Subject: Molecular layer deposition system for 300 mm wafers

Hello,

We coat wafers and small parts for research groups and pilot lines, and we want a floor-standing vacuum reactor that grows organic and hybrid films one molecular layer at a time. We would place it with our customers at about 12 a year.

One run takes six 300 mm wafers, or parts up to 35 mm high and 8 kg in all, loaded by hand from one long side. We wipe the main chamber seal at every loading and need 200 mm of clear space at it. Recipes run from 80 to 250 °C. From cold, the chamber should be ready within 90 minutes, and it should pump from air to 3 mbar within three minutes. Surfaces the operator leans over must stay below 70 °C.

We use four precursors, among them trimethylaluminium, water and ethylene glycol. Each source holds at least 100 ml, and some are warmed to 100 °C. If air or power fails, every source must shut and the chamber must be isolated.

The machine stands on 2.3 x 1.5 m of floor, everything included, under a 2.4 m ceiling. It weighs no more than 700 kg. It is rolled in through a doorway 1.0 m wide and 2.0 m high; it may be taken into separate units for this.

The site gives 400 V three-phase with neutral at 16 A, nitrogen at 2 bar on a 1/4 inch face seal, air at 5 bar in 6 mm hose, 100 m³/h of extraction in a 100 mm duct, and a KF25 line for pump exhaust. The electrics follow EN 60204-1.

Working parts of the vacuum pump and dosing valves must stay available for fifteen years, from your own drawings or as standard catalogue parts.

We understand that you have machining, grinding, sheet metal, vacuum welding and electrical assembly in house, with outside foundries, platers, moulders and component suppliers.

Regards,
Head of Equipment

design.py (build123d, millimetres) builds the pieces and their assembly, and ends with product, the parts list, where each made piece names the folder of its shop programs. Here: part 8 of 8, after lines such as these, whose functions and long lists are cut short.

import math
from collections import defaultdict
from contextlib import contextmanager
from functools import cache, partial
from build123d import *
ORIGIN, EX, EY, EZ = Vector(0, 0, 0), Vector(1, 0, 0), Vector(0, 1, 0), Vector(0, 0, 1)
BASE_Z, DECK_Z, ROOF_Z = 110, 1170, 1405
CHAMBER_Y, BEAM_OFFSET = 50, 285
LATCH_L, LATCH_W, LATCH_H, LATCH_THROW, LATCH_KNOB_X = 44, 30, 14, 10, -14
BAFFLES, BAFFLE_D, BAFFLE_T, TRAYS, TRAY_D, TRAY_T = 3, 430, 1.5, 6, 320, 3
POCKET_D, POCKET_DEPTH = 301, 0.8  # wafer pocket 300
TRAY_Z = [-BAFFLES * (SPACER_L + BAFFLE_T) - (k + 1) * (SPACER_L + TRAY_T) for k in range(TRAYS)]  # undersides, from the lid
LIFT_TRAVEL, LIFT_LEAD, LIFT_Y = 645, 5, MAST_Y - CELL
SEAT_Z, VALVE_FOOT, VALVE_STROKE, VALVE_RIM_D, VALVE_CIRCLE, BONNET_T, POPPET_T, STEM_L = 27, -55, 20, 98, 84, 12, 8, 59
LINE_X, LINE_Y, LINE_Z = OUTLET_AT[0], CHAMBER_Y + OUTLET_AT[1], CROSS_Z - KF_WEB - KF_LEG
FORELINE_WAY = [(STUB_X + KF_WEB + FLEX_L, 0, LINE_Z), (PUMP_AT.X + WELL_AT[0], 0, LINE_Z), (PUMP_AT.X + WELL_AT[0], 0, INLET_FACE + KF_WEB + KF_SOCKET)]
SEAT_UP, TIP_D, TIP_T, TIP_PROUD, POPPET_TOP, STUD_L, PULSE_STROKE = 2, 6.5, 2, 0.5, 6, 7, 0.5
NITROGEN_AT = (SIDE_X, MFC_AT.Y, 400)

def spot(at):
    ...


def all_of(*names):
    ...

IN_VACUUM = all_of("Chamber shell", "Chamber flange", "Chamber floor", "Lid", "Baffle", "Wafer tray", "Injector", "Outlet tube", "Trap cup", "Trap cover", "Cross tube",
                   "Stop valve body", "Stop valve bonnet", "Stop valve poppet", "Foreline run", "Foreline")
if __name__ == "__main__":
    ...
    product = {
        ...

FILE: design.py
        "tools": [{"on": f"Wafer tray-{TRAYS}", "at": [0, CHAMBER_Y, ROOF_Z + TRAY_Z[-1] + TRAY_T], "payload_kg": 10}],
        "fills": [{"in": "Oil case-1", "of": "mineral oil", "litres": 2}],
        "spec": {"grams": 620000,
                 "volts": 400, "watts": 8000, "wafer": 300, "range_c": [50, 300], "mbar": 2, "bake_c": 300,
                 "flows": [{"of": "nitrogen", "in": spot(Vector(NITROGEN_AT) + EX * 20), "out": spot(Vector(FORELINE_WAY[2]) + EY * LINE_Y),
                            "open": {"stop valve": VALVE_STROKE}, "shut": {"stop valve": 0}, "bore": 2}],
                 "vacuum": IN_VACUUM,
                 "wetted": IN_VACUUM + all_of("Source cylinder", "Source neck", "Pulse valve body", "Pulse valve bellows", "Pulse valve poppet", "Pulse valve tip",
                                             "Bonnet seal", "Link tube", "Delivery tube"),
                 "meets": ["trimethylaluminium", "water", "ethylene glycol", "nitrogen"],
                 "hot": {**dict.fromkeys(all_of("Band heater", "Floor heater"), 320), **dict.fromkeys(all_of("Cartridge heater", "Line heater"), 150),
                         **dict.fromkeys(all_of("Source jacket"), 120), "Lid heater-1": 70},
                 "mates": [["Wafer tray-1", "wafer pocket 300", [0, CHAMBER_Y, ROOF_Z + TRAY_Z[0] + TRAY_T - POCKET_DEPTH], [0, 0, 1]],
                           ["Nitrogen inlet-1", "face seal 1/4 male"], ["Pump exhaust-1", "KF25 flange"], ["Pump inlet-1", "KF40 flange"],
                           ["KF40 flange-1", "KF40 flange"], ["KF16 flange-1", "KF16 flange"], ["Face seal male-1", "face seal 1/4 male"], ["Monitor plate-1", "VESA 100"]]},
        "show": [{"move": {"lift": LIFT_TRAVEL}, "seconds": 2},
                 {"move": {"lift": 0}, "seconds": 2},
                 {"move": {"stop valve": VALVE_STROKE, "pump": 720}, "seconds": 1},
                 *[{"move": {f"pulse valve {number}": to}, "seconds": 0.2} for number in (1, 2) for to in (PULSE_STROKE, 0)],
                 {"move": {"stop valve": 0, **{f"{door} door {level} latch": LATCH_THROW for door in ("short", "tall") for level in ("lower", "upper")}}, "seconds": 0.4},
                 {"move": {"short door": 100, "tall door": 100}, "seconds": 1.5}]}
